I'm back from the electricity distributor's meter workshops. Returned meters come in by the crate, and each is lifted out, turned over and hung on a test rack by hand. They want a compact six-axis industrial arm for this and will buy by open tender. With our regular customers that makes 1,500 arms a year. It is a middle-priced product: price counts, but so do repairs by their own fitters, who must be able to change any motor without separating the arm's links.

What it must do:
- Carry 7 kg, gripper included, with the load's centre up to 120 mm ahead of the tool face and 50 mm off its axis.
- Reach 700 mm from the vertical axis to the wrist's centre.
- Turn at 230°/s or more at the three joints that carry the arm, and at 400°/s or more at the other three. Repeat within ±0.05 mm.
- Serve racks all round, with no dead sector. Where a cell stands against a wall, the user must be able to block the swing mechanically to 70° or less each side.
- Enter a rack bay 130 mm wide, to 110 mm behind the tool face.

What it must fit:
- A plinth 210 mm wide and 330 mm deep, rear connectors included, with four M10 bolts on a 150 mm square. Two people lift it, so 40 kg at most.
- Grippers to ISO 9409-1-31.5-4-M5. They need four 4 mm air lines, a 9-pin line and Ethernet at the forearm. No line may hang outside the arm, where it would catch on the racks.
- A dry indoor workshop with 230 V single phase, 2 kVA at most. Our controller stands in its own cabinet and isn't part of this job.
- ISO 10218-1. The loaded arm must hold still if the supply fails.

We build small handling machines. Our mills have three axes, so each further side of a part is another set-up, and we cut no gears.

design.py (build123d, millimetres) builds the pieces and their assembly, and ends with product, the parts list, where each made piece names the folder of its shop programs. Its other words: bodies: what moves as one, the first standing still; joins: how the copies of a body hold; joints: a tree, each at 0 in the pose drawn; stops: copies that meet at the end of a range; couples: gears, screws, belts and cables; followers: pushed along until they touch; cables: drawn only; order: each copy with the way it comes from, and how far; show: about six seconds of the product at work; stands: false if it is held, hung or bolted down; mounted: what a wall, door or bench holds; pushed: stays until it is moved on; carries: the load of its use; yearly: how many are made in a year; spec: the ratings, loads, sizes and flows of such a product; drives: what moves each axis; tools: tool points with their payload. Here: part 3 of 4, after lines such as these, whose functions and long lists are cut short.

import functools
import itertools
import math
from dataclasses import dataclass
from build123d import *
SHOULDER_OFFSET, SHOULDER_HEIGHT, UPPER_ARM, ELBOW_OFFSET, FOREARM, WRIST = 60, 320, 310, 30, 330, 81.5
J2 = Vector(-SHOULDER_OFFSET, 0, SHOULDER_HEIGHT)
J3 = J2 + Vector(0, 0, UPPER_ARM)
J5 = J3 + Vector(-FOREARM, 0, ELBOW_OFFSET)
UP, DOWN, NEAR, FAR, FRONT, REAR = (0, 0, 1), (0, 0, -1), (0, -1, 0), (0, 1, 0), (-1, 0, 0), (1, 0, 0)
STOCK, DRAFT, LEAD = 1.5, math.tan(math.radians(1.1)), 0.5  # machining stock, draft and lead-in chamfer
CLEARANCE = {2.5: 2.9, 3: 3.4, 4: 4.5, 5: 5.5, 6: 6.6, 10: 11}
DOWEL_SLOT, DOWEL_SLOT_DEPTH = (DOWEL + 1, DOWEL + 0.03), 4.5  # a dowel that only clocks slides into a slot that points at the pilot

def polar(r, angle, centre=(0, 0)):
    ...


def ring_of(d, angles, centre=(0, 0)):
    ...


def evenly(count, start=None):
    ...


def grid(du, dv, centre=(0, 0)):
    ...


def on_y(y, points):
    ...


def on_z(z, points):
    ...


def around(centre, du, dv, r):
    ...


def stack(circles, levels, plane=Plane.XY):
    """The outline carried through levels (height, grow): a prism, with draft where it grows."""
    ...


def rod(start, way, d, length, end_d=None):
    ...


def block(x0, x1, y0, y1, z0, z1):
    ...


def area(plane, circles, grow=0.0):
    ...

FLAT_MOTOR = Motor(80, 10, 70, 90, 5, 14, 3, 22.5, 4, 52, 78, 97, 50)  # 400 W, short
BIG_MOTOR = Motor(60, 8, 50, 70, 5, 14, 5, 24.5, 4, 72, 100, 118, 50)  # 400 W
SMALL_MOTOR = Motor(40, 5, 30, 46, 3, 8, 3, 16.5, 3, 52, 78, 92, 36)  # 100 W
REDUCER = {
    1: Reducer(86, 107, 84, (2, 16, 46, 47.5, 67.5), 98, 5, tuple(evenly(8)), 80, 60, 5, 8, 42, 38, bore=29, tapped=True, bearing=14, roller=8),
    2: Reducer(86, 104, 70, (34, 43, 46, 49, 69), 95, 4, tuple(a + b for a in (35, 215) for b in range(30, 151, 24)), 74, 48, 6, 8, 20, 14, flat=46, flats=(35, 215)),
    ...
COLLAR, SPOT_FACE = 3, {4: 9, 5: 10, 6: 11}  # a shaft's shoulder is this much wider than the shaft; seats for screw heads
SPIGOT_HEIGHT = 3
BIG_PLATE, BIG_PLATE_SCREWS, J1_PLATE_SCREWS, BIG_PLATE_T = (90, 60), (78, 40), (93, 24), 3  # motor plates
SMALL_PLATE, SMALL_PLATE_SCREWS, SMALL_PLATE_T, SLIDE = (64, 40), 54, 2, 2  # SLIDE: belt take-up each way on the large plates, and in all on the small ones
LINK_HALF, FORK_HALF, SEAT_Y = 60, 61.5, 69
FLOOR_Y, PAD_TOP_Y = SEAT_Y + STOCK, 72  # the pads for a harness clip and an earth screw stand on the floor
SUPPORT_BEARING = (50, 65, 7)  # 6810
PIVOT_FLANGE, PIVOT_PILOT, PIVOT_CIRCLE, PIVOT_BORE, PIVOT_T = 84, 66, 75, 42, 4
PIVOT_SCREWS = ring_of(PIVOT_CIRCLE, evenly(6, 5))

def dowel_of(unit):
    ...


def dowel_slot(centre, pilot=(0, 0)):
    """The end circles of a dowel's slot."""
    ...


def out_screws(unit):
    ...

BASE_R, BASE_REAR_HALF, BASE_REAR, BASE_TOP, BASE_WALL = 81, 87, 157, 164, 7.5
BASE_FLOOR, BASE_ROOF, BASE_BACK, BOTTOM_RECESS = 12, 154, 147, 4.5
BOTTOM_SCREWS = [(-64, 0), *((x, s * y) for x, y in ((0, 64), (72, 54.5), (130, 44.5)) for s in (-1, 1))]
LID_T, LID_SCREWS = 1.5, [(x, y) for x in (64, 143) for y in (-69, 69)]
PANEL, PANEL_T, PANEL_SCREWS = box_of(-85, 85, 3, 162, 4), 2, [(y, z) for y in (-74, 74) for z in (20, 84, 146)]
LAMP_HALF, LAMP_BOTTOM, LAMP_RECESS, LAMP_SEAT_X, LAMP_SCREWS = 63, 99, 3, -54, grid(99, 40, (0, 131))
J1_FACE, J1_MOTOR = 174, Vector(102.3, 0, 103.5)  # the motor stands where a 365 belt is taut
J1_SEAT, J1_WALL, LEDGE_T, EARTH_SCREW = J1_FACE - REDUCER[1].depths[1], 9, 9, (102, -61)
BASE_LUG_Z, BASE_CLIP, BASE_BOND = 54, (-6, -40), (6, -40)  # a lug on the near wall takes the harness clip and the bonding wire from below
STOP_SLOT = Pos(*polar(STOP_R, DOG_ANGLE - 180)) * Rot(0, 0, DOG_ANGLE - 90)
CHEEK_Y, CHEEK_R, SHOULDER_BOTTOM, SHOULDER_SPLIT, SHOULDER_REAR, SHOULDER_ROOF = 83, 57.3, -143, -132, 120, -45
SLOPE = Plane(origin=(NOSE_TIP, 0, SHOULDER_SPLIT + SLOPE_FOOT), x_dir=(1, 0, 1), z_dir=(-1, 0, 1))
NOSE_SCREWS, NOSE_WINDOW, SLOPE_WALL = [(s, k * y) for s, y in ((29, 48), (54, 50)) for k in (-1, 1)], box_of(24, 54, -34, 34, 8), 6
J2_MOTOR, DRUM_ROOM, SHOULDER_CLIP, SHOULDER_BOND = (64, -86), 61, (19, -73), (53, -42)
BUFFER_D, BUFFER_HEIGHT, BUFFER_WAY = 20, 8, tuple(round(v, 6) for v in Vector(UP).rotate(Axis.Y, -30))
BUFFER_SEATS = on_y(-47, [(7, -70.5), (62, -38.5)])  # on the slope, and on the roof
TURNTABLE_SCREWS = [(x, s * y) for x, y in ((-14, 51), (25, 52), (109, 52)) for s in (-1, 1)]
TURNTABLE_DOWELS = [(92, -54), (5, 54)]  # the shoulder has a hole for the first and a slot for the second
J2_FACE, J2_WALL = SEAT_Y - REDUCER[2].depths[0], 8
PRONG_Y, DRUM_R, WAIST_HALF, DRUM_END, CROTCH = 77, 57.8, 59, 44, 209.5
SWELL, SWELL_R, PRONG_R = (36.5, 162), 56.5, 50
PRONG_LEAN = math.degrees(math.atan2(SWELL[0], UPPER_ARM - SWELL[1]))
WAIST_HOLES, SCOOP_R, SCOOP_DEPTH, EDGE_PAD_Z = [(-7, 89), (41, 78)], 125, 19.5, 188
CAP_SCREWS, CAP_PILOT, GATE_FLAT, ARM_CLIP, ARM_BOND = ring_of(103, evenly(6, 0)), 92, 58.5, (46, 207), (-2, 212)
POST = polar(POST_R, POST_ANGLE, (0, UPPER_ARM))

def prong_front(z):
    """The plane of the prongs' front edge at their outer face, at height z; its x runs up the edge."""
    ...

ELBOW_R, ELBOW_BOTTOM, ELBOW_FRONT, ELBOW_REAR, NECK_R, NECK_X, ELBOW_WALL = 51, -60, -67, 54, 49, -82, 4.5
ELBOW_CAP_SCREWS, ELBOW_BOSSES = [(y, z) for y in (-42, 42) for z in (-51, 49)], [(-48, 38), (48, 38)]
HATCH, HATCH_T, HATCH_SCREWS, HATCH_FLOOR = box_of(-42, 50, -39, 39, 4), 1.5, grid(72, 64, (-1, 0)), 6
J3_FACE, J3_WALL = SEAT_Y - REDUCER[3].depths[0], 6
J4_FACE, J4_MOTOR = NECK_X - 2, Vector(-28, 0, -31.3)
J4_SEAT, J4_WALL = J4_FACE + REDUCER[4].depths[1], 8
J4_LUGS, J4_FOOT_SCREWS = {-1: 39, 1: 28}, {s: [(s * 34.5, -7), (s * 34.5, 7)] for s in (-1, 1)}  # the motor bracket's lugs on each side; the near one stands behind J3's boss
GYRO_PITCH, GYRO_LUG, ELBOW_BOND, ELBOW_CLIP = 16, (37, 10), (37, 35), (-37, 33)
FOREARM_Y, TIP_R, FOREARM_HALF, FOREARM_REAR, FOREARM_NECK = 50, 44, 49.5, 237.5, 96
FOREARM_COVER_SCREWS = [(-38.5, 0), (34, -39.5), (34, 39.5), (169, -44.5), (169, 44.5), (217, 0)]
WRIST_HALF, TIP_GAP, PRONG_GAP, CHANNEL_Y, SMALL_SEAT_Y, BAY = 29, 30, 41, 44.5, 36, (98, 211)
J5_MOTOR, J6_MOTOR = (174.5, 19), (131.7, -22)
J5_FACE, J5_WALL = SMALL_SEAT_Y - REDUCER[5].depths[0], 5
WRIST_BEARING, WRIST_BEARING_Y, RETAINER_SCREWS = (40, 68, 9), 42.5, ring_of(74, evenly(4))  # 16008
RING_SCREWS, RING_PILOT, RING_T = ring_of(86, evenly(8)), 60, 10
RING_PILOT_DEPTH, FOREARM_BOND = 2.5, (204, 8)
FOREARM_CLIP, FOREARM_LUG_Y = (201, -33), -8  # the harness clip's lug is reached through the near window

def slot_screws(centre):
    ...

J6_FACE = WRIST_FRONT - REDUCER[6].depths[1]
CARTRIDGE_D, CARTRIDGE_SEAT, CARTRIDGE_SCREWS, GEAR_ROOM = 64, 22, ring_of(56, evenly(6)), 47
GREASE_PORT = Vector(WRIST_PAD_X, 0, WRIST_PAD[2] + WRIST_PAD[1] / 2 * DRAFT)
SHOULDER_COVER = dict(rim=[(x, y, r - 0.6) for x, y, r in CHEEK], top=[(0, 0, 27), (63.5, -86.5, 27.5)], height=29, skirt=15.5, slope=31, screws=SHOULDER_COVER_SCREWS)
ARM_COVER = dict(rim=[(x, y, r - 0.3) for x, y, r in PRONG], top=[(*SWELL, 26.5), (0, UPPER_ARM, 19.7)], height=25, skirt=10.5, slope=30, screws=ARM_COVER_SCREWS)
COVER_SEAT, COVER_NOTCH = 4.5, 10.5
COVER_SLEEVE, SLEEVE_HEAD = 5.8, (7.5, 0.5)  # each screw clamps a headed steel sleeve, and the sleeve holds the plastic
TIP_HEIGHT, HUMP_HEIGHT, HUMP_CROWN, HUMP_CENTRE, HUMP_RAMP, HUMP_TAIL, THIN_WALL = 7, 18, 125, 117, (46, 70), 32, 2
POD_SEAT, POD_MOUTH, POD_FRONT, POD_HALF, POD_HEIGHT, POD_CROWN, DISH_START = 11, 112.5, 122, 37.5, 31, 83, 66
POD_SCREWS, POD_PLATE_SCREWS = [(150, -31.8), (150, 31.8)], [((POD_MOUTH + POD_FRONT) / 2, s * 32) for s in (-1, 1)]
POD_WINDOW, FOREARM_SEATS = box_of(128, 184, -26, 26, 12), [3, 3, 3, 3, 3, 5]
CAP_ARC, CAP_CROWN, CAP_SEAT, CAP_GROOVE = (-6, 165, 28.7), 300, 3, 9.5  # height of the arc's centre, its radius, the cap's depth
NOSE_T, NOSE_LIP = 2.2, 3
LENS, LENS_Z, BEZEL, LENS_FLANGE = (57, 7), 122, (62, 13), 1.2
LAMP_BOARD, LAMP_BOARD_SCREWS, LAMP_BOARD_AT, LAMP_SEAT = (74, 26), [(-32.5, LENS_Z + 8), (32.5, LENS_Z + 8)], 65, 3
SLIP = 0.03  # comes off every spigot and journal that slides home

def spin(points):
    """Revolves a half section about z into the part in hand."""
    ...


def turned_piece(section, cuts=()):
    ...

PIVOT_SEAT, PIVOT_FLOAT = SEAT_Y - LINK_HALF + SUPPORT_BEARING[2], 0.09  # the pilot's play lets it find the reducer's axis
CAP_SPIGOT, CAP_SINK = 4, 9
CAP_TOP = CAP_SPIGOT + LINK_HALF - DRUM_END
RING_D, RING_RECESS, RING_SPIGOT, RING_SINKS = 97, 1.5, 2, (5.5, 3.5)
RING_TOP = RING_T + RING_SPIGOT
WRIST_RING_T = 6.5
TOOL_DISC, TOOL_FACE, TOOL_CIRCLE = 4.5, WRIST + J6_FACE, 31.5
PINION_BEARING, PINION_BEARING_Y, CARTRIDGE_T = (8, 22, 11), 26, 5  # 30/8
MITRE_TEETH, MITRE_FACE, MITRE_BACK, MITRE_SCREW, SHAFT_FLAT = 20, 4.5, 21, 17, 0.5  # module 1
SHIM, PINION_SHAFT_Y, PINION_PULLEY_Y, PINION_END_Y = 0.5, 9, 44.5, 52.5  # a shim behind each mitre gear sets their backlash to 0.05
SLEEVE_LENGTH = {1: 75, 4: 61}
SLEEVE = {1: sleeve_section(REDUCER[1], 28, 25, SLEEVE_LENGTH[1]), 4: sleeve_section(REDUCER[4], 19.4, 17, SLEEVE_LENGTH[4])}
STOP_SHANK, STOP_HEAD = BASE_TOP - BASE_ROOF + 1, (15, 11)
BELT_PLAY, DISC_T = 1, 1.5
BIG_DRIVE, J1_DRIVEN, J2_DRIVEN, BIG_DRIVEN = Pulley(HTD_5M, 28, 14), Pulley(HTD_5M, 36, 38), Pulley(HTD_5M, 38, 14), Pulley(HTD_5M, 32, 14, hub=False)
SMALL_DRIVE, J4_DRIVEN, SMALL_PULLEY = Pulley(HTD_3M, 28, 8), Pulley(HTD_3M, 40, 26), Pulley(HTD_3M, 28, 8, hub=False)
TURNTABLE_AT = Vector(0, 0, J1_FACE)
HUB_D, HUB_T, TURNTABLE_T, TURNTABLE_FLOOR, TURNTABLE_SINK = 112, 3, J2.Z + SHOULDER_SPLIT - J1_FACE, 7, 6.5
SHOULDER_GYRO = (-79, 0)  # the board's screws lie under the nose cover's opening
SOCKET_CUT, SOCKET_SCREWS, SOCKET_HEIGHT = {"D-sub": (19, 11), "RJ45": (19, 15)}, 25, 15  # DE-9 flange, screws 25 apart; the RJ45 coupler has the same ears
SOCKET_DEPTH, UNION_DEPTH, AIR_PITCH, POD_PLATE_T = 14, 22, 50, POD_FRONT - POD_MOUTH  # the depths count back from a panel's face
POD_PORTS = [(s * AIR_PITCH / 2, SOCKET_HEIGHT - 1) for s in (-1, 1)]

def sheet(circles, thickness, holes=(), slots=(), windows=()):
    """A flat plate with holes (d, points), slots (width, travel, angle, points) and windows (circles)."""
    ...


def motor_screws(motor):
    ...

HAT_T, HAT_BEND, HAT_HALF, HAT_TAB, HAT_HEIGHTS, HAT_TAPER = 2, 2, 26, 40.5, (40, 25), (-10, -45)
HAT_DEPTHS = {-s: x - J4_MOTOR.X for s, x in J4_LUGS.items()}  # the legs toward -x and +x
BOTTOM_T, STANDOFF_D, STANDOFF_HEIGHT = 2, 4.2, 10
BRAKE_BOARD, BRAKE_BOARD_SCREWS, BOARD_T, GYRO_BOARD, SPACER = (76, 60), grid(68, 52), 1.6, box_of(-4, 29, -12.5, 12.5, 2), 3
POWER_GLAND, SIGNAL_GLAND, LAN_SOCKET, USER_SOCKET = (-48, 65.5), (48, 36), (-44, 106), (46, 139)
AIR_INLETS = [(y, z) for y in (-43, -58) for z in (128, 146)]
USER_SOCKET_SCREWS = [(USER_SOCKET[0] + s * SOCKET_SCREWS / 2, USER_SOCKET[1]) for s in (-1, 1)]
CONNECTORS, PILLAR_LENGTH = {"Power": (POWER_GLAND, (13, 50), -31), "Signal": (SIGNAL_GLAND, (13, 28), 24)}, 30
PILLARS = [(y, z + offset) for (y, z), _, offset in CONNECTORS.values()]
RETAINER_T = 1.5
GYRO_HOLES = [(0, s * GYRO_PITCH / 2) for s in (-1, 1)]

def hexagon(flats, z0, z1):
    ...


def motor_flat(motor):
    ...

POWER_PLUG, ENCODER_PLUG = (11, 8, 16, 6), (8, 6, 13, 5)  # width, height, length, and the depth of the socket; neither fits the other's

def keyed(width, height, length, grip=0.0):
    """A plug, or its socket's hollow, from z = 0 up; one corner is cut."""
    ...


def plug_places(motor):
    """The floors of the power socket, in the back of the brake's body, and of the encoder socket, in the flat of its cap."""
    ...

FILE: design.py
def motor_rotor(motor):
    """Shaft, magnet drum, brake disc and code disc."""
    r, drum, disc = motor.shaft / 2 - SLIP / 2, 0.275 * motor.square, -(motor.stator + motor.brake) / 2
    with BuildPart() as part:
        spin([(0, 4 - motor.length), (6, 4 - motor.length), (6, 5 - motor.length), (2, 5 - motor.length), (2, -motor.brake), (r, -motor.brake), (r, disc - 1.5),
              (drum + 3, disc - 1.5), (drum + 3, disc + 1.5), (r, disc + 1.5), (r, 9.1 - motor.stator), (drum, 9.1 - motor.stator), (drum, -9.1), (r + COLLAR / 2, -9.1),
              (r + COLLAR / 2, motor.shoulder), (r, motor.shoulder), (r, motor.shaft_length - LEAD), (r - LEAD, motor.shaft_length), (0, motor.shaft_length)])
        add(block(motor.shaft / 2 - SHAFT_FLAT, 20, -20, 20, motor.shoulder + 0.5, 40), mode=Mode.SUBTRACT)
        add(rod((0, 0, motor.shaft_length), DOWN, motor.end_screw, 2 * motor.end_screw), mode=Mode.SUBTRACT)
    return part.part

def motor_brake(motor):
    with BuildPart() as part:
        add(stack(around((0, 0), motor.square, motor.square, motor.corner), [(-motor.brake, 0), (-motor.stator, 0)]))
        add(rod((0, 0, -(motor.stator + motor.brake) / 2 - 1.7), UP, 0.55 * motor.square + 8, 3.4), mode=Mode.SUBTRACT)
        add(rod((0, 0, 0), DOWN, motor.shaft + 1, motor.length), mode=Mode.SUBTRACT)
        add(plug_places(motor)[0] * keyed(*POWER_PLUG[:3]), mode=Mode.SUBTRACT)
    return part.part


def motor_encoder(motor):
    with BuildPart() as part:
        add(rod((0, 0, -motor.brake), DOWN, motor.encoder, motor.length - motor.brake) & block(-40, 40, -40, motor_flat(motor), -200, 0))
        spin_room = rod((0, 0, 2.5 - motor.length), UP, 13, 3.5) + rod((0, 0, 3 - motor.length), UP, 6, 30)
        add(spin_room, mode=Mode.SUBTRACT)
        add(plug_places(motor)[1] * keyed(*ENCODER_PLUG[:3]), mode=Mode.SUBTRACT)
    return part.part


# ---------------------------------------------------------------- strain-wave unit: its output face is z = 0 and looks up
def unit_room(unit):
    """Top of the case, depth of the output bearing, radius of the gear chamber, the rollers' height and half diagonal."""
    top = 1.5 if unit.depths[0] > 4 else unit.depths[0]
    return top, unit.bearing, min(unit.output, unit.back - 7) / 2, -(top + 2.5 + unit.bearing) / 2, unit.roller / 2


def rollers(unit, play=0.0):
    z, half, r = *unit_room(unit)[3:], unit.output / 2 + 0.1
    half += play
    return turned_piece([(r - half, z), (r, z - half), (r + half, z), (r, z + half)])


def lip_seal(unit):
    top, r = unit_room(unit)[0], unit.output / 2
    return turned_piece([(r + 0.02, -top - 0.4), (r + 0.9, -top - 0.9), (r + 0.9, -top - 2.2), (r + 2, -top - 2.2), (r + 2, -top), (r + 0.02, -top)])


def unit_case(unit):
    """Circular spline, housing and the output bearing's outer ring."""
    (front, rear, case, *_), (top, deep, chamber, *_) = unit.depths, unit_room(unit)
    r, body, back, shaft = unit.output / 2, (unit.body - SLIP) / 2, (unit.back - SLIP) / 2, (unit.shaft + COLLAR) / 2 + 0.03
    outside = ([(body - LEAD, -top), (body, -top - LEAD), (body, -front)] if front > top else []) + [(unit.flange / 2, -front), (unit.flange / 2, -rear), (back, -rear), (back, LEAD - case), (back - LEAD, -case)]
    nose = [(10, -case), (10, -case - unit.nose)] if unit.nose else []
    with BuildPart() as part:
        spin([(r + 2, -top), *outside, *nose, (shaft, -case - unit.nose), (shaft, 3 - case), (chamber, 3 - case), (chamber, -deep), (r + 0.2, -deep), (r + 0.2, -top - 2.2), (r + 2, -top - 2.2)])
        add(rollers(unit), mode=Mode.SUBTRACT)
        for a in unit_flats(unit):
            add(Rot(0, 0, a) * block(unit.flat, 80, -40, 40, -60, 0), mode=Mode.SUBTRACT)
        add([rod(p, DOWN, unit.screw if unit.tapped else CLEARANCE[unit.screw], rear - front) for p in on_z(-front, unit_screws(unit))], mode=Mode.SUBTRACT)
    return part.part


def facing(unit):
    """Units that look toward +y are seen from behind by a side profile, so their angles run the other way."""
    return -1 if unit in (REDUCER[2], REDUCER[3], REDUCER[5]) else 1


def unit_flats(unit):
    return [facing(unit) * a for a in unit.flats]


def unit_screws(unit):
    return ring_of(unit.circle, [facing(unit) * a for a in unit.angles])


def unit_output(unit):
    """Output flange, the bearing's inner ring and the flexspline's cup."""
    case, (_, deep, chamber, *_) = unit.depths[2], unit_room(unit)
    r, spigot, bore = unit.output / 2, (unit.spigot - SLIP) / 2, unit.bore / 2
    with BuildPart() as part:
        spin([(bore, SPIGOT_HEIGHT), (spigot - LEAD, SPIGOT_HEIGHT), (spigot, SPIGOT_HEIGHT - LEAD), (spigot, 0), (r, 0), (r, 0.3 - deep), (chamber - 0.2, 0.3 - deep),
              (chamber - 0.2, 3.4 - case), (chamber - 1, 3.4 - case), (chamber - 1, 0.3 - deep), (bore, 0.3 - deep)])
        add(rollers(unit, 0.04), mode=Mode.SUBTRACT)
        add([rod(p, DOWN, unit.out_screw, deep - 1.3) for p in on_z(0, out_screws(unit))], mode=Mode.SUBTRACT)
        add(stack(dowel_slot(dowel_of(unit)), [(-DOWEL_SLOT_DEPTH, 0), (0, 0)]), mode=Mode.SUBTRACT)
    return part.part


def unit_wave(unit):
    """Wave generator and input shaft, with a shoulder, and a flat for the set screw."""
    (_, _, case, shoulder, end), (_, deep, chamber, *_) = unit.depths, unit_room(unit)
    r, bore, cam = (unit.shaft - SLIP) / 2, unit.bore / 2, min(8, case - deep - 4.5)
    with BuildPart() as part:
        spin([(bore, -end), (r - LEAD, -end), (r, LEAD - end), (r, -shoulder), (r + COLLAR / 2, -shoulder), (r + COLLAR / 2, 3.1 - case),
              (chamber - 1.1, 3.1 - case), (chamber - 1.1, 3.1 + cam - case), (bore, 3.1 + cam - case)])
        add(block(unit.shaft / 2 - SHAFT_FLAT, 40, -40, 40, -end - 1, -shoulder - 1), mode=Mode.SUBTRACT)
    return part.part


def mitre_gear():
    """Straight bevel gear, 45 degrees; its apex is the origin and its hub points up."""
    cone = r = MITRE_TEETH / math.sqrt(2)
    base = r * math.cos(math.radians(20))
    inner, slant = 1 - MITRE_FACE / cone, math.sqrt(0.5)

    def spot(h, angle, scale=1.0):
        return Vector(*polar((cone + h) * slant, angle), (cone - h) * slant) * scale

    def involute(radius):
        a = math.acos(min(base / radius, 1))
        return math.tan(a) - a

    def half_gap(h):
        return math.degrees(((math.pi / 4 + 0.06) / r + involute(r + h) - involute(r)) / slant)

    with BuildPart() as gear:
        corners = [spot(-2.4, 0, inner), spot(1, 0, inner), spot(1, 0), spot(-2.6, 0)]
        spin([(4, corners[0].Z), *((p.X, p.Z) for p in corners), (corners[3].X, MITRE_BACK), (4, MITRE_BACK)])
        gap = [(h, s * half_gap(h)) for s in (1, -1) for h in (-1.25, -0.7, -0.3, 0.1, 0.55, 1.15)[::s]]
        flat = [Vector(cone * slant + h * slant, (cone + h) * slant * math.radians(a), (cone - h) * slant) for h, a in gap]
        tool = Solid.make_loft([Wire.make_polygon([p * scale for p in flat]) for scale in (inner - 0.08, 1.06)], ruled=True)
        add([tool.rotate(Axis.Z, a) for a in evenly(MITRE_TEETH, 0)], mode=Mode.SUBTRACT)
        add(rod((0, 0, MITRE_SCREW), REAR, 3, 12), mode=Mode.SUBTRACT)
    return gear.part


def belt(drive, driven, centres):
    """The back of a toothed belt, lying on the tips of both pulleys; the driven one is at the origin. Its teeth are not drawn."""
    width, thick = drive.belt.width, drive.belt.back
    wheels = [(0, 0, driven.tip / 2), (centres, 0, drive.tip / 2)]
    with BuildPart() as part:
        with BuildSketch():
            add(area(Plane.XY, wheels, thick))
            add(area(Plane.XY, wheels, 0.02), mode=Mode.SUBTRACT)
        extrude(amount=width / 2, both=True)
    return part.part


def belt_name(drive, driven, centres):
    pitch = drive.belt.pitch
    return f"timing belt HTD {pitch * round(2 * centres / pitch + (drive.teeth + driven.teeth) / 2)}-{pitch}M-{drive.belt.width}"


# ---------------------------------------------------------------- panel fittings: the panel's face is z = 0
def panel_fitting(steps, bore, nuts=(), seal=0):
    """A round fitting, as steps (d, from z, to z) with hexagons (across flats, from z, to z); a gland's seal is closed down on its cable."""
    with BuildPart() as part:
        for d, z0, z1 in steps:
            add(rod((0, 0, z0), UP, d, z1 - z0))
        if len(steps) > 1 and steps[-1][0] > 20:
            fillet(part.edges().sort_by(Axis.Z)[-1], 4)
        for flats, z0, z1 in nuts:
            add(hexagon(flats, z0, z1))
        add(rod((0, 0, -30), UP, seal or bore, 90), mode=Mode.SUBTRACT)
        if seal:
            add(rod((0, 0, steps[-1][2] - 6), DOWN, bore, 60), mode=Mode.SUBTRACT)
    return part.part


def panel_socket(socket, mouth, height):
    """A DE-9 or RJ45 coupler on a two-screw flange."""
    wide, high = SOCKET_CUT[socket]
    with BuildPart() as part:
        add(sheet(around((0, 0), 30.8, high + 1.5, 2), 1, [(3.2, [(s * SOCKET_SCREWS / 2, 0) for s in (-1, 1)])]))
        add(stack(around((0, 0), wide - 0.6, high - 0.6, 2.5), [(-SOCKET_DEPTH, 0), (0, 0)]))
        add(stack(around((0, 0), *mouth, 2.5), [(1, 0), (height, 0)]))
        add(stack(around((0, 0), *mouth, 2.5), [(-3, -1.2), (height, -1.2)]), mode=Mode.SUBTRACT)
    return part.part


def jack_post():
    """A D-sub plug's lock screws go into its head, 4-40 UNC; its M3 stud points down."""
    return hexagon(4.8, 0, 5) + rod((0, 0, 0), DOWN, 3, 8) - rod((0, 0, 1), UP, 2.85, 5)


EAR_T, SOCKET_BODY, HARNESS_PLUG = 6, (-11, 11), (24, 8)  # the socket's ends, from its pillar; the plug's length and the depth that it enters


def cable_socket(name):
    """The floor cable's end. Its ear is screwed to a pillar at z = 0, and its mouth looks down."""
    _, (width, height), offset = CONNECTORS[name]
    with BuildPart() as part:
        add(stack(around((0, 0), width, height, 1), [(z, 0) for z in SOCKET_BODY]))
        add(stack([(0, 0, 5), (0, offset, 5)], [(-EAR_T, 0), (0, 0)]))
        add(Pos(0, 0, SOCKET_BODY[0]) * keyed(width - 3, height - 3, HARNESS_PLUG[1]), mode=Mode.SUBTRACT)
        add(rod((0, offset, 0), DOWN, 4, EAR_T), mode=Mode.SUBTRACT)
    return part.part


def harness_plug(name):
    width, height = CONNECTORS[name][1]
    return keyed(width - 3, height - 3, HARNESS_PLUG[0], 0.015)


def buffer():
    """A round buffer on its stud."""
    with BuildPart() as part:
        add(rod((0, 0, 0), UP, BUFFER_D, BUFFER_HEIGHT))
        fillet(part.edges().sort_by(Axis.Z)[-1], 2)
        add(rod((0, 0, 0), DOWN, 4, 6))
    return part.part


LUG_T, LUG_BARREL = 0.8, (9, 15, 3.8)  # the barrel's two ends and its height


def earth_lug():
    """A ring terminal; its barrel lies toward +x."""
    near, far, height = LUG_BARREL
    with BuildPart() as lug:
        add(rod((0, 0, 0), UP, 8.5, LUG_T) + block(0, 4.6, -1.5, 1.5, 0, LUG_T))
        add(block(4.2, 4.6, -1.5, 1.5, 0, 2.5) + block(4.2, near + 1, -1.5, 1.5, 2.5 - LUG_T, 2.5))
        add(rod((near, 0, height), REAR, 4, far - near))
        add([rod((0, 0, -1), UP, 4.3, 3), rod((near + 1, 0, height), REAR, 2.6, far)], mode=Mode.SUBTRACT)
    return lug.part


def pillar():
    """A hexagon spacer with its stud up; z = 0 is its lower end."""
    return hexagon(7, 0, PILLAR_LENGTH) + rod((0, 0, PILLAR_LENGTH), UP, 4, 6) - rod((0, 0, 0), UP, 4, 10)


# Each clip is a little smaller than its leads are when packed, so that its cushion squeezes them.
CLIP_BORES, CLIP_WIDTH, CLIP_WALL, CLIP_T = {"Harness clip": 18, "Arm clip": 16.5, "Forearm clip": 14, "Lead clip": 7}, 12, 2.5, 1.5


def clip_loop(bore):
    """The middle of a P-clip's loop."""
    return Vector(bore / 2 + CLIP_WALL + 6.5, 0, bore / 2 + CLIP_WALL + 0.2)


def harness_clip(bore):
    """A cushioned P-clip: its screw is the origin and its loop, along y, lies toward +x."""
    loop, half = clip_loop(bore), CLIP_WIDTH / 2
    with BuildPart() as clip:
        add(rod(loop - (0, half, 0), FAR, bore + 2 * CLIP_WALL, CLIP_WIDTH))
        add(rod((0, 0, 0), UP, CLIP_WIDTH - 3, CLIP_T) + block(0, loop.X, 1.5 - half, half - 1.5, 0, CLIP_T))
        add([rod(loop - (0, half, 0), FAR, bore, CLIP_WIDTH), rod((0, 0, -1), UP, CLEARANCE[4], 4)], mode=Mode.SUBTRACT)
    return clip.part


# ================================================================ where each copy stands, and what moves with it
PLACES, BODIES, JOINS = {}, {"base": []}, []


def at(origin, z=UP, x=None):
    return Plane(origin=origin, x_dir=x, z_dir=z).location


def back(way):
    return tuple(-v for v in way)


def put(name, body, place):
    """Adds a copy of a piece to a body, and gives the copy's name."""
    PLACES.setdefault(name, []).append(place)
    BODIES.setdefault(body, []).append(f"{name}-{len(PLACES[name])}")
    return BODIES[body][-1]


def step(copies, way=None, travel=0):
    copies = [copies] if isinstance(copies, str) else list(copies)
    return {"put": copies, "from": [round(v, 6) for v in way], "travel": travel} if way else {"put": copies}


def group(name, steps, way, travel):
    return [{"group": name, "steps": steps}, step("@" + name, way, travel)]


def way_of(place, way=UP):
    return tuple(Plane(place).from_local_coords(way) - place.position)


SCREWS = {}  # set screws, and those screws of the drives that have no locking patch, go in with medium thread locker, which is not listed as a join
SCREW_NAMES = {"ISO4762": "Cap screw M", "ISO7380": "Button screw M", "ISO10642": "Countersunk screw M", "TAPPING": "Tapping screw "}


def screws(body, place, points, z, d, length, kind="ISO4762", down=False, washers=False, stainless=False):
    """The steps that drive screws at points of a placed piece, with their heads on its level z."""
    name = f"{SCREW_NAMES[kind]}{d}x{length}" + " A2" * stainless
    SCREWS[name] = (kind, d, length)
    spots = [place * Pos(x, y, z) * Rot(180 * down, 0, 0) for x, y in points]
    way = way_of(spots[0])
    first = [step([put("Washer M4", body, s) for s in spots], way, 8)] if washers else []
    return first + [step([put(name, body, s * Pos(0, 0, 0.8 * washers)) for s in spots], way, length + 4)]


def fit_pulley(name, size, body, seat, hub_first=True):
    """A pulley with its two set screws, pushed home on a shoulder whose shaft points up and has its flat toward +x."""
    d, spot = size.belt.screw, seat if hub_first else seat * Pos(0, 0, size.track[1]) * Rot(180, 0, 0)
    copy, steps = put(name, body, spot), []
    for way, bottom in ((REAR, size.bore / 2 - SHAFT_FLAT), (FAR, (size.bore - SLIP) / 2)):
        grub = spot * at(Vector(way) * (bottom + SET_SCREWS[d]) + Vector(0, 0, size.screw_at[1]), way)
        steps.append(step(put(f"Set screw M{d}", body, grub), way_of(grub), 25))
    return copy, [step(copy, way_of(seat), 25), *steps]


SET_SCREWS = {3: 4, 4: 6, 5: 6}
ELBOW_AXIS = J3 + Vector(0, 0, ELBOW_OFFSET)
LEAN = tuple(Vector(1, 0, 0).rotate(Axis.Y, -PRONG_LEAN))
LINKS = ["base", "shoulder", "upper arm", "elbow", "forearm", "wrist", "flange"]
UNIT_AT = {1: at(TURNTABLE_AT, UP, REAR), 2: at(J2 + Vector(0, -J2_FACE, 0), FAR, REAR), 3: at(J3 + Vector(0, -J3_FACE, 0), FAR, REAR),
           4: at(ELBOW_AXIS + Vector(J4_FACE, 0, 0), FRONT, NEAR), 5: at(J5 + Vector(0, -J5_FACE, 0), FAR, REAR), 6: at(J5 + Vector(J6_FACE, 0, 0), FRONT, NEAR)}
# Each motor's plugs lie toward its +y.
MOTOR_AT = {1: at(J1_MOTOR, UP, FAR), 2: at(J2 + on_y(-SEAT_Y, [J2_MOTOR])[0], NEAR, UP), 3: at(J2 + on_y(-SEAT_Y, [SWELL])[0], NEAR, tuple(Vector(LEAN).cross(Vector(NEAR)))),
            4: at(J3 + J4_MOTOR, FRONT, NEAR), 5: at(J5 + on_y(-SMALL_SEAT_Y, [J5_MOTOR])[0], NEAR, FRONT), 6: at(J5 + on_y(SMALL_SEAT_Y, [J6_MOTOR])[0], FAR, UP)}
MOTORS = {"Flat": FLAT_MOTOR, "Large": BIG_MOTOR, "Small": SMALL_MOTOR}
MOTOR_SIZE = {1: "Flat", 2: "Large", 3: "Large", 4: "Small", 5: "Small", 6: "Small"}
MOTOR = {n: MOTORS[size] for n, size in MOTOR_SIZE.items()}
MOTOR_BODY = {1: "base", 2: "shoulder", 3: "upper arm", 4: "elbow", 5: "forearm", 6: "forearm"}
DRIVEN = {1: ("J1 input pulley", J1_DRIVEN), 2: ("J2 input pulley", J2_DRIVEN), 3: ("Large input pulley", BIG_DRIVEN),
          4: ("J4 input pulley", J4_DRIVEN), 5: ("Small pulley", SMALL_PULLEY), 6: ("Small pulley", SMALL_PULLEY)}
ON_OUTPUT = {1: "Turntable", 2: "Upper arm", 3: "Elbow housing", 4: "Roll ring", 5: "Wrist body", 6: "Tool flange"}
UNIT_PARTS = ("case", "flexspline", "wave generator", "output bearing", "lip seal")
COPY = {}  # the copies that joints, couples and drives name


def drive_pulley(n):
    return ("Large motor pulley", BIG_DRIVE) if n < 4 else ("Small motor pulley", SMALL_DRIVE)


def belt_centres(n):
    driven = Vector(J5 if n == 6 else UNIT_AT[n].position)
    plane = Plane(MOTOR_AT[n] * Pos(0, 0, MOTOR[n].shoulder + sum(drive_pulley(n)[1].track) / 2))
    return driven - plane.z_dir * (driven - plane.origin).dot(plane.z_dir), plane


def belt_sizes(n):
    centre, plane = belt_centres(n)
    return drive_pulley(n)[1], DRIVEN[n][1], (plane.origin - centre).length


def reducer_steps(n):
    """A reducer with its input pulley and sleeve, built on the bench."""
    unit, place, carrier, link, wave = REDUCER[n], UNIT_AT[n], LINKS[n - 1], LINKS[n], f"J{n} input"
    parts = [put(f"J{n} {part}", body, place) for part, body in zip(UNIT_PARTS, (carrier, link, wave, carrier, carrier))]
    steps = [step(parts)]
    if n < 6:
        COPY["driven", n], fitting = fit_pulley(*DRIVEN[n], wave, place * Pos(0, 0, -unit.depths[3]) * Rot(180, 0, 0), not DRIVEN[n][1].hub)
        steps += fitting
    if n in SLEEVE:
        sleeve = put(f"J{n} sleeve", link, place * Pos(0, 0, SPIGOT_HEIGHT + 1.5 - SLEEVE_LENGTH[n]))
        JOINS.append([sleeve, parts[1], "press"])
        steps.append(step(sleeve, way_of(place), 60))
    return steps


def flange_screws(n, length, z=None):
    return screws(LINKS[n - 1], UNIT_AT[n], unit_screws(REDUCER[n]), -REDUCER[n].depths[1] if z is None else z, REDUCER[n].screw, length, down=n < 6, stainless=n == 6)


def dowel_steps(n, place):
    """The piece that a reducer's output carries gets its dowel on the bench, over an anvil, so that no press force passes through the reducer."""
    link, pin = put(ON_OUTPUT[n], LINKS[n], place), put("Dowel 4x8", LINKS[n], UNIT_AT[n] * Pos(*dowel_of(REDUCER[n]), -4))
    JOINS.append([pin, link, "press"])
    return [step(link), step(pin, way_of(UNIT_AT[n], DOWN), 35)]


def output_screws(n, wall, length):
    """The input was turned until the output's slot met the dowel, and the spigot has centred the link; the screws follow."""
    return screws(LINKS[n], UNIT_AT[n], out_screws(REDUCER[n]), wall, REDUCER[n].out_screw, length)


def motor_steps(n, way, travel, lift=0):
    """A motor with its plate and pulley, built on the bench. The belt slides onto the open pulley, the flange closes it, and the motor is pulled tight and bolted down."""
    motor, place, body, rotor, (name, size), large = MOTOR[n], MOTOR_AT[n], MOTOR_BODY[n], f"J{n} rotor", drive_pulley(n), n < 4
    parts = COPY["motor", n] = [put(f"{MOTOR_SIZE[n]} motor {part}", rotor if part == "rotor" else body, place) for part in ("stator", "rotor", "brake", "encoder")]
    seat = at(place.position, way_of(place), {1: FAR, 2: REAR, 3: LEAN, 4: NEAR, 5: REAR, 6: REAR}[n])
    plate, thick = {1: "J1 motor plate", 4: "J4 motor bracket"}.get(n, f"{MOTOR_SIZE[n]} motor plate"), BIG_PLATE_T if large else SMALL_PLATE_T
    bench = [step(parts), step(put(plate, body, seat), way_of(place), 110 if n == 4 else 30), *screws(body, place, motor_screws(motor), thick, motor.screw, 10 if large else 6)]
    COPY["drive", n], fitting = fit_pulley(name, size, rotor, place * Pos(0, 0, motor.shoulder))
    flange = cover_steps(f"{'Large' if large else 'Small'} pulley flange", rotor, place * Pos(0, 0, motor.shoulder + size.track[1]), [(0, 0)], DISC_T,
                         motor.end_screw, 2 * motor.end_screw, "ISO7380", travel=10, stainless=False)
    steps = group(f"J{n} motor", bench + fitting + flange * (n == 4), way, travel)
    if lift:
        steps[-1] = {"put": steps[-1]["put"], "path": [[0, 0, lift], [travel * v for v in way]]}
    centre, plane = belt_centres(n)
    steps.append({"put": [put(f"J{n} belt", body, at(centre, plane.z_dir, plane.origin - centre))], "in_place": "wound"})  # an endless belt, laid on slack
    if n == 4:  # this belt rides in on the motor, and is hooked over the input pulley with the loose bracket raised
        return steps + [s for foot, depth in HAT_DEPTHS.items() for s in screws(body, seat, J4_FOOT_SCREWS[foot], -depth - HAT_T, 4, 10, down=True, washers=True)]
    points = grid(*(J1_PLATE_SCREWS if n == 1 else BIG_PLATE_SCREWS)) if large else slot_screws((0, 0))
    return steps + flange + screws(body, seat, points, thick, 4, 12 if large else 8, washers=True)


def plug_steps(n):
    places = [MOTOR_AT[n] * place for place in plug_places(MOTOR[n])]
    plugs = [put(name, MOTOR_BODY[n], place) for name, place in zip(("Power plug", "Encoder plug"), places)]
    JOINS.extend([plug, socket, "press"] for plug, socket in zip(plugs, COPY["motor", n][2:]))  # they latch in their sockets
    return [step(plug, way_of(place), 7) for plug, place in zip(plugs, places)]


def bearing(name, place, inner, outer):
    return [put(f"{name} inner ring", inner, place), put(f"{name} outer ring", outer, place)]


def pivot_steps(n, centre, seat):
    """The far side of a fork: the support bearing slides in through the pivot's bore, with no force on the reducer, then the pivot."""
    place = at(centre + Vector(0, LINK_HALF - SUPPORT_BEARING[2], 0), FAR, FRONT)
    rings = bearing("Support bearing", place, LINKS[n - 1], LINKS[n])
    JOINS.append([rings[1], seat, "glue"])  # medium-strength anaerobic retaining compound, with activator, on the bare seat; a puller frees it for service
    return [step(rings, FAR, 40), step(put("Pivot", LINKS[n - 1], place), FAR, 40),
            *screws(LINKS[n - 1], place, [(-x, y) for x, y in PIVOT_SCREWS], PIVOT_SEAT + PIVOT_T, 4, 10)]


def gyro_steps(body, place):
    way = way_of(place)
    return [step([put("Spacer", body, place * Pos(*p)) for p in GYRO_HOLES], way, 8), step(put("Gyro board", body, place * Pos(0, 0, SPACER)), way, 8),
            *screws(body, place, GYRO_HOLES, SPACER + BOARD_T, 3, 10)]


def clip_steps(name, body, seat, flipped=False):
    """A P-clip on its seat; flipped, it goes through a window aslant and is swung up, so that its loop stands beside the lug."""
    place = seat * Pos(0, 0, CLIP_T) * Rot(180, 0, 0) if flipped else seat
    COPY["clip", body] = place * Pos(clip_loop(CLIP_BORES[name]))
    fitting = step(put(name, body, place), way_of(seat), 65 if flipped else 30)
    if flipped:
        fitting["turn"] = {"at": list(seat.position), "axis": fitting["from"], "angle": 35}
    return [fitting, *screws(body, seat, [(0, 0)], CLIP_T, 4, 8)]


def earth_steps(name, body, seat, *angles):
    """Ring terminals, their barrels at the angles, under a toothed washer and a screw on bare metal."""
    lugs = COPY["earth", name] = [seat * Pos(0, 0, k * LUG_T) * Rot(0, 0, angle) for k, angle in enumerate(angles)]
    top = len(lugs) * LUG_T
    return [*(step(put("Earth lug", body, lug), way_of(seat), 8) for lug in lugs), step(put("Lock washer M4", body, seat * Pos(0, 0, top)), way_of(seat), 8),
            *screws(body, seat, [(0, 0)], top + 0.5, 4, 8)]


def jack_posts(body, place, points, z):
    return step([put("Jack post", body, place * Pos(*p, z)) for p in points], way_of(place), 12)


def cover_steps(name, body, place, points, seat, d, length, kind="ISO4762", way=None, travel=35, stainless=True):
    return [step(put(name, body, place), way or way_of(place), travel), *screws(body, place, points, seat, d, length, kind, stainless=stainless)]


def side_cover_steps(name, body, y, cover):
    """The two covers of a link, whose sleeves are pushed in on the bench."""
    steps = []
    for hand, word, way in ((1, "belt", NEAR), (-1, "cable", FAR)):
        place, points = at(J2 + Vector(way) * y, way, (hand, 0, 0)), [(hand * u, v) for u, v in cover["screws"]]
        shell, sleeves = put(f"{name} {word} cover", body, place), [put("Cover sleeve", body, place * Pos(*p)) for p in points]
        JOINS.extend([sleeve, shell, "press"] for sleeve in sleeves)
        steps += [*group(f"{name.lower()} {word} cover", [step(shell), step(sleeves, way, 25)], way, 35),
                  *screws(body, place, points, COVER_SEAT + SLEEVE_HEAD[1], 4, 12, stainless=True)]
    return steps


def mitre_steps(body, place):
    grub = place * at((4 - SHAFT_FLAT + SET_SCREWS[3], 0, MITRE_SCREW), REAR)
    return [step(put("Shim", body, place * Pos(0, 0, MITRE_BACK)), way_of(place, DOWN), 20), step(put("Mitre gear", body, place), way_of(place, DOWN), 20), step(put("Set screw M3", body, grub), way_of(grub), 10)]


def pod_steps(way, socket):
    """A forearm cover with its pod and the user's connectors, built on the bench."""
    place = at(J5 + Vector(way) * FOREARM_Y, way, REAR)
    plate, ears = place * at((POD_FRONT, 0, POD_SEAT), FRONT, NEAR), [(s * SOCKET_SCREWS / 2, SOCKET_HEIGHT) for s in (-1, 1)]
    ends = [step(put(f"{'Near' if way == NEAR else 'Far'} pod plate", "forearm", plate)), step(put(socket, "forearm", plate * Pos(0, SOCKET_HEIGHT, POD_PLATE_T)), FRONT, 20),
            *([jack_posts("forearm", plate, ears, POD_PLATE_T + 1)] if socket == "D-sub socket" else screws("forearm", plate, ears, POD_PLATE_T + 1, 3, 6)),
            step([put("Air outlet", "forearm", plate * Pos(*p, POD_PLATE_T)) for p in POD_PORTS], FRONT, 25),
            step([put("Lock nut M8", "forearm", plate * Pos(*p) * Rot(180, 0, 0)) for p in POD_PORTS], REAR, 16)]
    COPY["pod", way] = plate
    bench = [step(put("Forearm cover", "forearm", place)), *group(f"{socket} plate", ends, way, 40),
             *screws("forearm", place, POD_PLATE_SCREWS, POD_SEAT - THIN_WALL, 3, 6, "ISO7380", down=True),
             step(put("Pod", "forearm", place * Pos(0, 0, POD_SEAT)), way, 40), *screws("forearm", place, POD_SCREWS, POD_SEAT - THIN_WALL, 2.9, 9.5, "TAPPING", down=True)]
    return [*group(f"{socket} cover", bench, way, 30), *screws("forearm", place, FOREARM_COVER_SCREWS[:5], FOREARM_SEATS[0], 3, 8, stainless=True),
            *screws("forearm", place, FOREARM_COVER_SCREWS[5:], FOREARM_SEATS[5], 3, 10, stainless=True)]


def panel_steps():
    place, steps = PANEL_AT, [step(put("Connector plate", "base", PANEL_AT))]
    for name, nut, points in (("Power gland", "Lock nut M25", [POWER_GLAND]), ("Signal gland", "Lock nut M20", [SIGNAL_GLAND]),
                              ("Ethernet socket M12", "Lock nut M12", [LAN_SOCKET]), ("Air inlet", "Lock nut M8", AIR_INLETS)):
        steps += [step([put(name, "base", place * Pos(*p, PANEL_T)) for p in points], REAR, 20),
                  step([put(nut, "base", place * Pos(*p) * Rot(180, 0, 90)) for p in points], FRONT, 20)]
    steps += [step(put("D-sub socket", "base", place * Pos(*USER_SOCKET, PANEL_T)), REAR, 20), jack_posts("base", place, USER_SOCKET_SCREWS, PANEL_T + 1),
              step([put("Nut M3", "base", place * Pos(*p) * Rot(180, 0, 90)) for p in USER_SOCKET_SCREWS], FRONT, 18)]
    for (name, (gland, *_)), post in zip(CONNECTORS.items(), PILLARS):
        seat = place * Pos(*gland, -PILLAR_LENGTH)
        socket, plug = put(f"{name} cable socket", "base", seat), put(f"Harness {name.lower()} plug", "base", seat * Pos(0, 0, SOCKET_BODY[0] + HARNESS_PLUG[1] - HARNESS_PLUG[0]))
        JOINS.append([plug, socket, "press"])  # it latches
        steps += [*group(f"{name} socket", [step(socket), step(put("Pillar", "base", place * Pos(*post) * Rot(180, 0, 0)), REAR, 10)], FRONT, 10),
                  *screws("base", place, [post], PANEL_T, 4, 8, "ISO7380", stainless=True), step(plug, FRONT, 10)]
    return [*group("connector plate", steps, REAR, 65), *screws("base", place, PANEL_SCREWS, PANEL_T, 4, 8, "ISO7380", stainless=True)]


HOME, PANEL_AT, LAMP_AT = Location(), at((BASE_REAR, 0, 0), REAR, FAR), at((0, 0, 0), FRONT, NEAR)
BOTTOM_AT, CAP_AT = Pos(0, 0, BOTTOM_RECESS - BOTTOM_T), at(J2 + Vector(0, DRUM_END - CAP_SPIGOT, 0), FAR, FRONT)
RING_AT, CARTRIDGE_AT = UNIT_AT[4] * Pos(0, 0, -RING_RECESS), at(J5 + Vector(0, CARTRIDGE_SEAT, 0), FAR, FRONT)
PINION_AT, RETAINER_AT = at(J5, FAR, REAR) * Rot(0, 0, 180 / MITRE_TEETH), at(J5 + Vector(0, WRIST_BEARING_Y, 0), FAR, REAR)
GYRO_AT = {"shoulder": at(TURNTABLE_AT + Vector(*SHOULDER_GYRO, TURNTABLE_T), UP, REAR), "elbow": at(J3 + Vector(ELBOW_REAR, *GYRO_LUG), REAR, NEAR)}

# Base and J1: the shoulder is bolted to the turntable from below, and both go onto the base with the reducer.
ORDER = [step(put("Base", "base", HOME))]
pins = [put("Dowel 4x8", "shoulder", Pos(J2 + p)) for p in on_z(SHOULDER_SPLIT - 5, TURNTABLE_DOWELS)]
JOINS += [[pin, "Turntable-1", "press"] for pin in pins]
waist = [*reducer_steps(1), *group("turntable", [*dowel_steps(1, Pos(TURNTABLE_AT)), step(pins, UP, 8)], UP, 20), *output_screws(1, TURNTABLE_FLOOR, 14),
         *gyro_steps("shoulder", GYRO_AT["shoulder"]), step(put("Shoulder", "shoulder", Pos(J2)), UP, 40),
         *screws("shoulder", Pos(J2), TURNTABLE_SCREWS, SHOULDER_BOTTOM + TURNTABLE_SINK, 6, 16, down=True)]
STOP_AT = Pos(0, 0, BASE_TOP - STOP_SHANK) * STOP_SLOT

ORDER += [step(put("Stop pin", "J1 stop", STOP_AT), UP, 15), step(put("Large washer M5", "J1 stop", STOP_AT * Rot(180, 0, 0)), DOWN, 8), *screws("J1 stop", STOP_AT, [(0, 0)], -1.2, 5, 8, down=True),
          *group("shoulder", waist, UP, 75), *flange_screws(1, 20, J1_SEAT - J1_WALL - J1_FACE), *motor_steps(1, REAR, 100, lift=16)]
ORDER.append(step([put("Shoulder buffer", "shoulder", at(J2 + p, BUFFER_WAY, FAR)) for p in BUFFER_SEATS], BUFFER_WAY, 10))

# J2 and J3: each link is lowered into its fork in a cradle, and the reducer and the pivot go in from the two sides.
arm = [*dowel_steps(2, Pos(J2)), step(put("Drum cap", "upper arm", CAP_AT), FAR, 30), *screws("upper arm", CAP_AT, CAP_SCREWS, CAP_TOP - CAP_SINK, 4, 12)]
POST_AT = at(J2 + on_y(FORK_HALF, [POST])[0], FAR, REAR)
arm += [step(put("Elbow buffer", "upper arm", POST_AT), NEAR, 10), *screws("upper arm", POST_AT, [(0, 0)], SEAT_Y - FORK_HALF, 5, 14)]
ORDER += [*group("upper arm", arm, UP, 125), *group("J2 reducer", reducer_steps(2), NEAR, 60), *output_screws(2, J2_WALL, 16), *flange_screws(2, 16),
          *pivot_steps(2, J2, "Drum cap-1"), *motor_steps(2, NEAR, 140)]
ORDER += [*group("elbow housing", dowel_steps(3, Pos(J3)), UP, 120), *group("J3 reducer", reducer_steps(3), NEAR, 50), *output_screws(3, J3_WALL, 14), *flange_screws(3, 14),
          *pivot_steps(3, J3, "Elbow housing-1"), *motor_steps(3, NEAR, 135)]

# J4: the forearm goes into the elbow's neck with ring and reducer, and is bolted from the rear.
roll = [*reducer_steps(4), *group("roll ring", dowel_steps(4, RING_AT), FRONT, 15), *output_screws(4, RING_TOP - RING_SINKS[0] - RING_RECESS, 12),
        step(put("Forearm", "forearm", Pos(J5)), FRONT, 15), *screws("forearm", RING_AT, RING_SCREWS, RING_SINKS[1], 3, 12, down=True)]
ORDER += [*group("forearm", roll, FRONT, 65), *flange_screws(4, 14, -REDUCER[4].depths[1] - J4_WALL), *motor_steps(4, REAR, 110), *gyro_steps("elbow", GYRO_AT["elbow"])]

# J5 and J6
ORDER += [*group("wrist body", dowel_steps(5, Pos(J5)), FRONT, 95), *group("J5 reducer", reducer_steps(5), NEAR, 42), *output_screws(5, J5_WALL, 10), *flange_screws(5, 12)]
rings = bearing("Pinion bearing", PINION_AT * Pos(0, 0, PINION_BEARING_Y), "J6 pinion", "wrist")
JOINS += [[rings[0], "Pinion shaft-1", "press"], [rings[1], "Cartridge-1", "press"]]
pinion = [step(put("Cartridge", "wrist", CARTRIDGE_AT)), step(rings, NEAR, 20), step(put("Pinion shaft", "J6 pinion", PINION_AT * Pos(0, 0, PINION_SHAFT_Y)), NEAR, 40),
          *mitre_steps("J6 pinion", PINION_AT)]
ORDER += [*group("cartridge", pinion, FAR, 50), *screws("wrist", CARTRIDGE_AT, CARTRIDGE_SCREWS, CARTRIDGE_T, 3, 10)]
rings = bearing("Wrist bearing", RETAINER_AT * Pos(0, 0, -WRIST_BEARING[2]), "wrist", "forearm")
JOINS.append([rings[1], "Forearm-1", "press"])
ORDER += [step(rings, FAR, 25), *cover_steps("Bearing retainer", "forearm", RETAINER_AT, RETAINER_SCREWS, RETAINER_T, 3, 6, "ISO7380", stainless=False)]
COPY["driven", 6], fitting = fit_pulley(*DRIVEN[6], "J6 pinion", PINION_AT * Pos(0, 0, PINION_PULLEY_Y))
ORDER += [step(put("Pinion spacer", "J6 pinion", PINION_AT), FAR, 20), *fitting, *group("J6 reducer", [*reducer_steps(6), *mitre_steps("J6 input", at(J5, FRONT, NEAR))], FRONT, 50),
          step(put("Wrist ring", "wrist", UNIT_AT[6] * Pos(0, 0, -REDUCER[6].depths[0])), FRONT, 12), *flange_screws(6, 22, WRIST_RING_T - REDUCER[6].depths[0]),
          *group("tool flange", dowel_steps(6, UNIT_AT[6]), FRONT, 12), *output_screws(6, TOOL_DISC, 10), *motor_steps(5, NEAR, 110), *motor_steps(6, FAR, 110),
          step(put("Set screw M5", "wrist", Pos(J5 + GREASE_PORT)), UP, 10)]

# The harness is threaded at this stage, from the base up, with the joints at mid-travel; it is drawn only, and has no step of its own
ORDER += [*clip_steps("Harness clip", "base", at((*BASE_CLIP, BASE_LUG_Z), DOWN, FAR)),
          *clip_steps("Harness clip", "shoulder", at(J2 + on_y(PAD_TOP_Y, [SHOULDER_CLIP])[0], FAR, (0.85, 0, 0.53))),
          *clip_steps("Arm clip", "upper arm", at(J2 + on_y(PAD_TOP_Y, [ARM_CLIP])[0], FAR, back(LEAN))),
          *clip_steps("Lead clip", "elbow", at(J3 + Vector(ELBOW_REAR, *ELBOW_CLIP), REAR, FAR)),
          *clip_steps("Forearm clip", "forearm", at(J5 + on_y(FOREARM_LUG_Y, [FOREARM_CLIP])[0], NEAR, (-1, 0, 3)), flipped=True),
          *(s for n in MOTOR for s in plug_steps(n))]
ORDER += [*earth_steps("supply", "base", Pos(*EARTH_SCREW, J1_MOTOR.Z), 0), *earth_steps("base", "base", at((*BASE_BOND, BASE_LUG_Z), DOWN, REAR), 0),
          *earth_steps("shoulder", "shoulder", at(J2 + on_y(PAD_TOP_Y, [SHOULDER_BOND])[0], FAR, UP), -15, -85),
          *earth_steps("upper arm", "upper arm", at(J2 + on_y(PAD_TOP_Y, [ARM_BOND])[0], FAR, UP), -40, 25),
          *earth_steps("elbow", "elbow", at(J3 + Vector(ELBOW_REAR, *ELBOW_BOND), REAR, NEAR), 20, -45),
          *earth_steps("forearm", "forearm", at(J5 + on_y(SMALL_SEAT_Y, [FOREARM_BOND])[0], FAR, DOWN), 0)]

# Panels and covers
ORDER += panel_steps()
posts = [put("Standoff", "base", BOTTOM_AT * Pos(*p)) for p in BRAKE_BOARD_SCREWS]
JOINS += [[post, "Bottom plate-1", "press"] for post in posts]  # self-clinching
JOINS.append(["Lens-1", "Lamp cover-1", "glue"])
floor = [step(put("Bottom plate", "base", BOTTOM_AT)), step(posts, DOWN, 12), *cover_steps("Brake board", "base", BOTTOM_AT * Pos(0, 0, STANDOFF_HEIGHT), BRAKE_BOARD_SCREWS, BOARD_T, 3, 6, stainless=False)]
ORDER += [*group("bottom plate", floor, DOWN, 30), *screws("base", BOTTOM_AT, BOTTOM_SCREWS, 0, 4, 8, "ISO7380", down=True, stainless=True)]
lamp = [step(put("Lamp cover", "base", LAMP_AT)), step(put("Lens", "base", LAMP_AT), REAR, 15), step(put("Lamp board", "base", LAMP_AT * Pos(0, LENS_Z, LAMP_BOARD_AT - BOARD_T)), REAR, 15),
        *screws("base", LAMP_AT, LAMP_BOARD_SCREWS, LAMP_BOARD_AT - BOARD_T, 2.2, 6.5, "TAPPING", down=True)]
ORDER += [*group("lamp", lamp, FRONT, 35), *screws("base", LAMP_AT, LAMP_SCREWS, LAMP_SEAT - LAMP_SEAT_X, 4, 10),
          *cover_steps("Lid", "base", Pos(0, 0, BASE_TOP), LID_SCREWS, LID_T, 4, 8, "ISO7380", REAR, 110)]
ORDER += [*cover_steps("Nose cover", "shoulder", Pos(J2) * SLOPE.location, NOSE_SCREWS, NOSE_T, 3, 8, "ISO10642", travel=12),
          *side_cover_steps("Shoulder", "shoulder", CHEEK_Y, SHOULDER_COVER), *side_cover_steps("Arm", "upper arm", PRONG_Y, ARM_COVER),
          *cover_steps("Elbow cap", "elbow", at(J3 + Vector(ELBOW_REAR, 0, 0), REAR, FAR), ELBOW_CAP_SCREWS, CAP_SEAT, 4, 10),
          *cover_steps("Elbow hatch", "elbow", at(J3 + Vector(0, 0, ELBOW_BOTTOM), DOWN, REAR), HATCH_SCREWS, HATCH_T, 3, 6, "ISO7380"),
          *pod_steps(NEAR, "D-sub socket"), *pod_steps(FAR, "RJ45 socket")]
for sign in (-1, 1):
    edge, y = prong_front(EDGE_PAD_Z), sign * (FORK_HALF + PRONG_Y) / 2
    tilt = math.degrees(math.atan(DRAFT)) * sign
    spot = Pos(J2 + Vector(0, y, 0)) * edge.location * Pos(0, 0, (PRONG_Y + STOCK - abs(y)) * DRAFT) * Rot(tilt, 0, 0)
    ORDER.append(step(put("Edge pad", "upper arm", spot), way_of(spot), 6))
    JOINS.append([ORDER[-1]["put"][0], "Upper arm-1", "glue"])


# ================================================================ harness
# Rails, all from the controller (single-phase 200 to 240 V, 2 kVA), which holds the six servo amplifiers, their overload trips and the stop circuit.
# One jacketed cable is clamped in each gland and ends in a socket behind it; the harness is plugged into the two sockets.
#   motor phases, 280 V link, 2.8 A rated and 8.5 A peak (J1 to J3), 1 A and 3 A (J4 to J6): power cable, then one 0.5 or 0.3 mm2 lead with earth a motor
#   24 V, 2 A, and six release lines: power cable, fuse on the brake board; its six switches feed the lamp (20 mA) and the brakes (0.3 A each),
#     whose pairs leave the power leads behind the harness plug and run to the board in one sleeve
#   5 V, 0.8 A: signal cable, then one serial lead an encoder and one a gyro board
#   user lines: 9-pin line to the near pod, Cat5e to the far pod, two 4 mm air tubes to each
#   earth: the power cable's own core goes to a screw of its own in the base, and 1.5 mm2 wires bond each casting to the next, up to the forearm
# The stop button and the guard make the amplifiers brake the arm to rest (stop category 1); then two contactors drop the link and the 24 V, and the brakes close.
# If the supply fails, relays short the motors' phases, and the board's clamps close the brakes within 20 ms.
LINE_D = {"power": 3.5, "large power": 4.5, "encoder": 3, "data": 4.5, "user": 4, "air": 4, "board": 2.5, "earth": 2.5, "power cable": 14, "signal cable": 10}
LINE_FINISH = {"power": "orange rubber", "large power": "orange rubber", "earth": "green rubber", "data": "grey rubber", "air": "blue plastic"}
TRUNK_BEND, CABLES = 27, []

# The trunk's leads: kind, and the radius and angle at which each is laid up
LAY_UP = {"J5 encoder": ("encoder", 2, 0), "J6 encoder": ("encoder", 2, 180), "earth": ("earth", 6, 100), "J5 power": ("power", 5, 20), "J6 power": ("power", 5, 180),
          "data": ("data", 5, 60), "user": ("user", 5, 140), "air 1": ("air", 5, 220), "air 2": ("air", 5, 260), "air 3": ("air", 5, 300), "air 4": ("air", 5, 340),
          "J4 power": ("power", 9, 0), "J4 encoder": ("encoder", 9, 40), "elbow gyro": ("board", 9, 80), "J3 power": ("large power", 9, 140), "J3 encoder": ("encoder", 9, 185),
          "J2 power": ("large power", 9, 230), "J2 encoder": ("encoder", 9, 280), "shoulder gyro": ("board", 9, 320)}


def packed(lanes, leads, clip):
    """The lanes (complex numbers) of the named leads, once the clip has closed on them."""
    lanes, bore = {name: lanes[name] for name in leads}, CLIP_BORES[clip]
    r = {name: LINE_D[LAY_UP[name][0]] / 2 for name in lanes}
    for _ in range(200):
        for a, b in itertools.combinations(lanes, 2):
            apart = lanes[a] - lanes[b]
            push = apart * max((r[a] + r[b]) / abs(apart) - 1, 0) / 2
            lanes[a], lanes[b] = lanes[a] + push, lanes[b] - push
        lanes = {name: lane * min((bore / 2 - r[name]) / abs(lane), 1) for name, lane in lanes.items()}
    return lanes


LANES = {"shoulder": packed({name: complex(*polar(r, angle)) for name, (_, r, angle) in LAY_UP.items()}, LAY_UP, "Harness clip")}
LANES["upper arm"] = packed(LANES["shoulder"], list(LAY_UP)[:16], "Arm clip")
LANES["forearm"] = packed(LANES["upper arm"], list(LAY_UP)[:11], "Forearm clip")
LANES["elbow"] = packed(LANES["upper arm"], ["J4 power", "J4 encoder", "elbow gyro", "earth"], "Lead clip")


def spot(body, point, way=None):
    return body, Vector(point), way and Vector(way).normalized()


def through_clip(body, way):
    """The two ends of a clip's loop, entered in about that direction."""
    clip = COPY["clip", body]
    axis = Vector(way_of(clip, FAR))
    axis *= math.copysign(1, axis.dot(Vector(way)))
    return [spot(body, clip.position + axis * (s * CLIP_WIDTH / 2), axis) for s in (-1, 1)]


def into_pivot(body, centre, link):
    """From a clip under a cable cover, round into the hollow pivot and through it."""
    way = through_clip(body, UP)[0][2]
    return [spot(body, centre - way * TRUNK_BEND + Vector(0, 88, 0), way), spot(body, centre + Vector(0, 88 - TRUNK_BEND, 0), NEAR), spot(link, centre + Vector(0, 50, 0), NEAR)]


def in_lanes(stations, wide=Vector(FAR)):
    """Stations (body, middle, heading) as planes that carry the lanes along without twisting them."""
    planes, before = [], stations[0][2]
    for body, point, way in stations:
        wide, before = wide - (way + before) * (wide.dot(way) / (1 + before.dot(way))), way
        planes.append((body, Plane(origin=point, z_dir=way, x_dir=wide)))
    return planes


# The trunk is clipped to the base, the shoulder, the upper arm and the forearm, and a link's own leads leave it only after their clip.
# It lies on the axes of J1 to J4, where it twists; a slack loop in the base and one in the elbow feed the twist of J1, and of J3 and J4.
SPANS = {
    "base clip": through_clip("base", FRONT),
    "to shoulder": [spot("base", (-39, -14, 67), (0, 0.4, 1)), spot("base", (0, 0, 109), UP), spot("shoulder", (0, -1, 168), UP), spot("shoulder", (0, TRUNK_BEND - 1, 195), FAR),
                    spot("shoulder", (0, 61, 201), (0, 1, 0.3)), spot("shoulder", (-6, 83, 227), (-0.45, 0.1, 1)), *through_clip("shoulder", UP)],
    "to upper arm": [*into_pivot("shoulder", J2, "upper arm"), spot("upper arm", J2 + Vector(0, 28, 0), NEAR), spot("upper arm", J2 + Vector(3, 0, 28), (0.2, 0, 1)),
                     spot("upper arm", J2 + Vector(25, 0, 94), (0.4, 0, 1)), spot("upper arm", J2 + Vector(36, 27, 120), FAR), spot("upper arm", J2 + Vector(37, 58, 123), (0, 1, 0.15)),
                     spot("upper arm", J2 + Vector(37, 83, 151), UP), *through_clip("upper arm", UP)],
    "to elbow": into_pivot("upper arm", J3, "elbow"),
    "to forearm": [spot("elbow", J3 + Vector(22, 20, 1), (1, -0.7, 0.1)), spot("elbow", J3 + Vector(41, -4, 21), (-0.1, -0.5, 1)), spot("elbow", J3 + Vector(12, -13, 45), (-1, 0.1, -0.1)),
                   spot("elbow", ELBOW_AXIS + Vector(-27, 0, 0), FRONT), spot("forearm", ELBOW_AXIS + Vector(-94, 0, 0), FRONT), *through_clip("forearm", FRONT)],
}
SPAN_LANES = dict(zip(SPANS, ("shoulder", "shoulder", "upper arm", "upper arm", "forearm")))
TRUNK = list(zip((span for span, stations in SPANS.items() for _ in stations), in_lanes([s for stations in SPANS.values() for s in stations])))


def in_lane(name, body, plane, lanes):
    lane = LANES[lanes][name]
    return spot(body, plane.from_local_coords((lane.real, lane.imag)), plane.z_dir)


def trunk(name, last, first="base clip"):
    """A lead's points in its lane of the trunk, over a run of spans."""
    spans = list(SPANS)
    return [in_lane(name, *station, SPAN_LANES[span]) for span, station in TRUNK if span in spans[spans.index(first):spans.index(last) + 1]]


def lead_clip(name):
    return [in_lane(name, *station, "elbow") for station in in_lanes(through_clip("elbow", DOWN))]
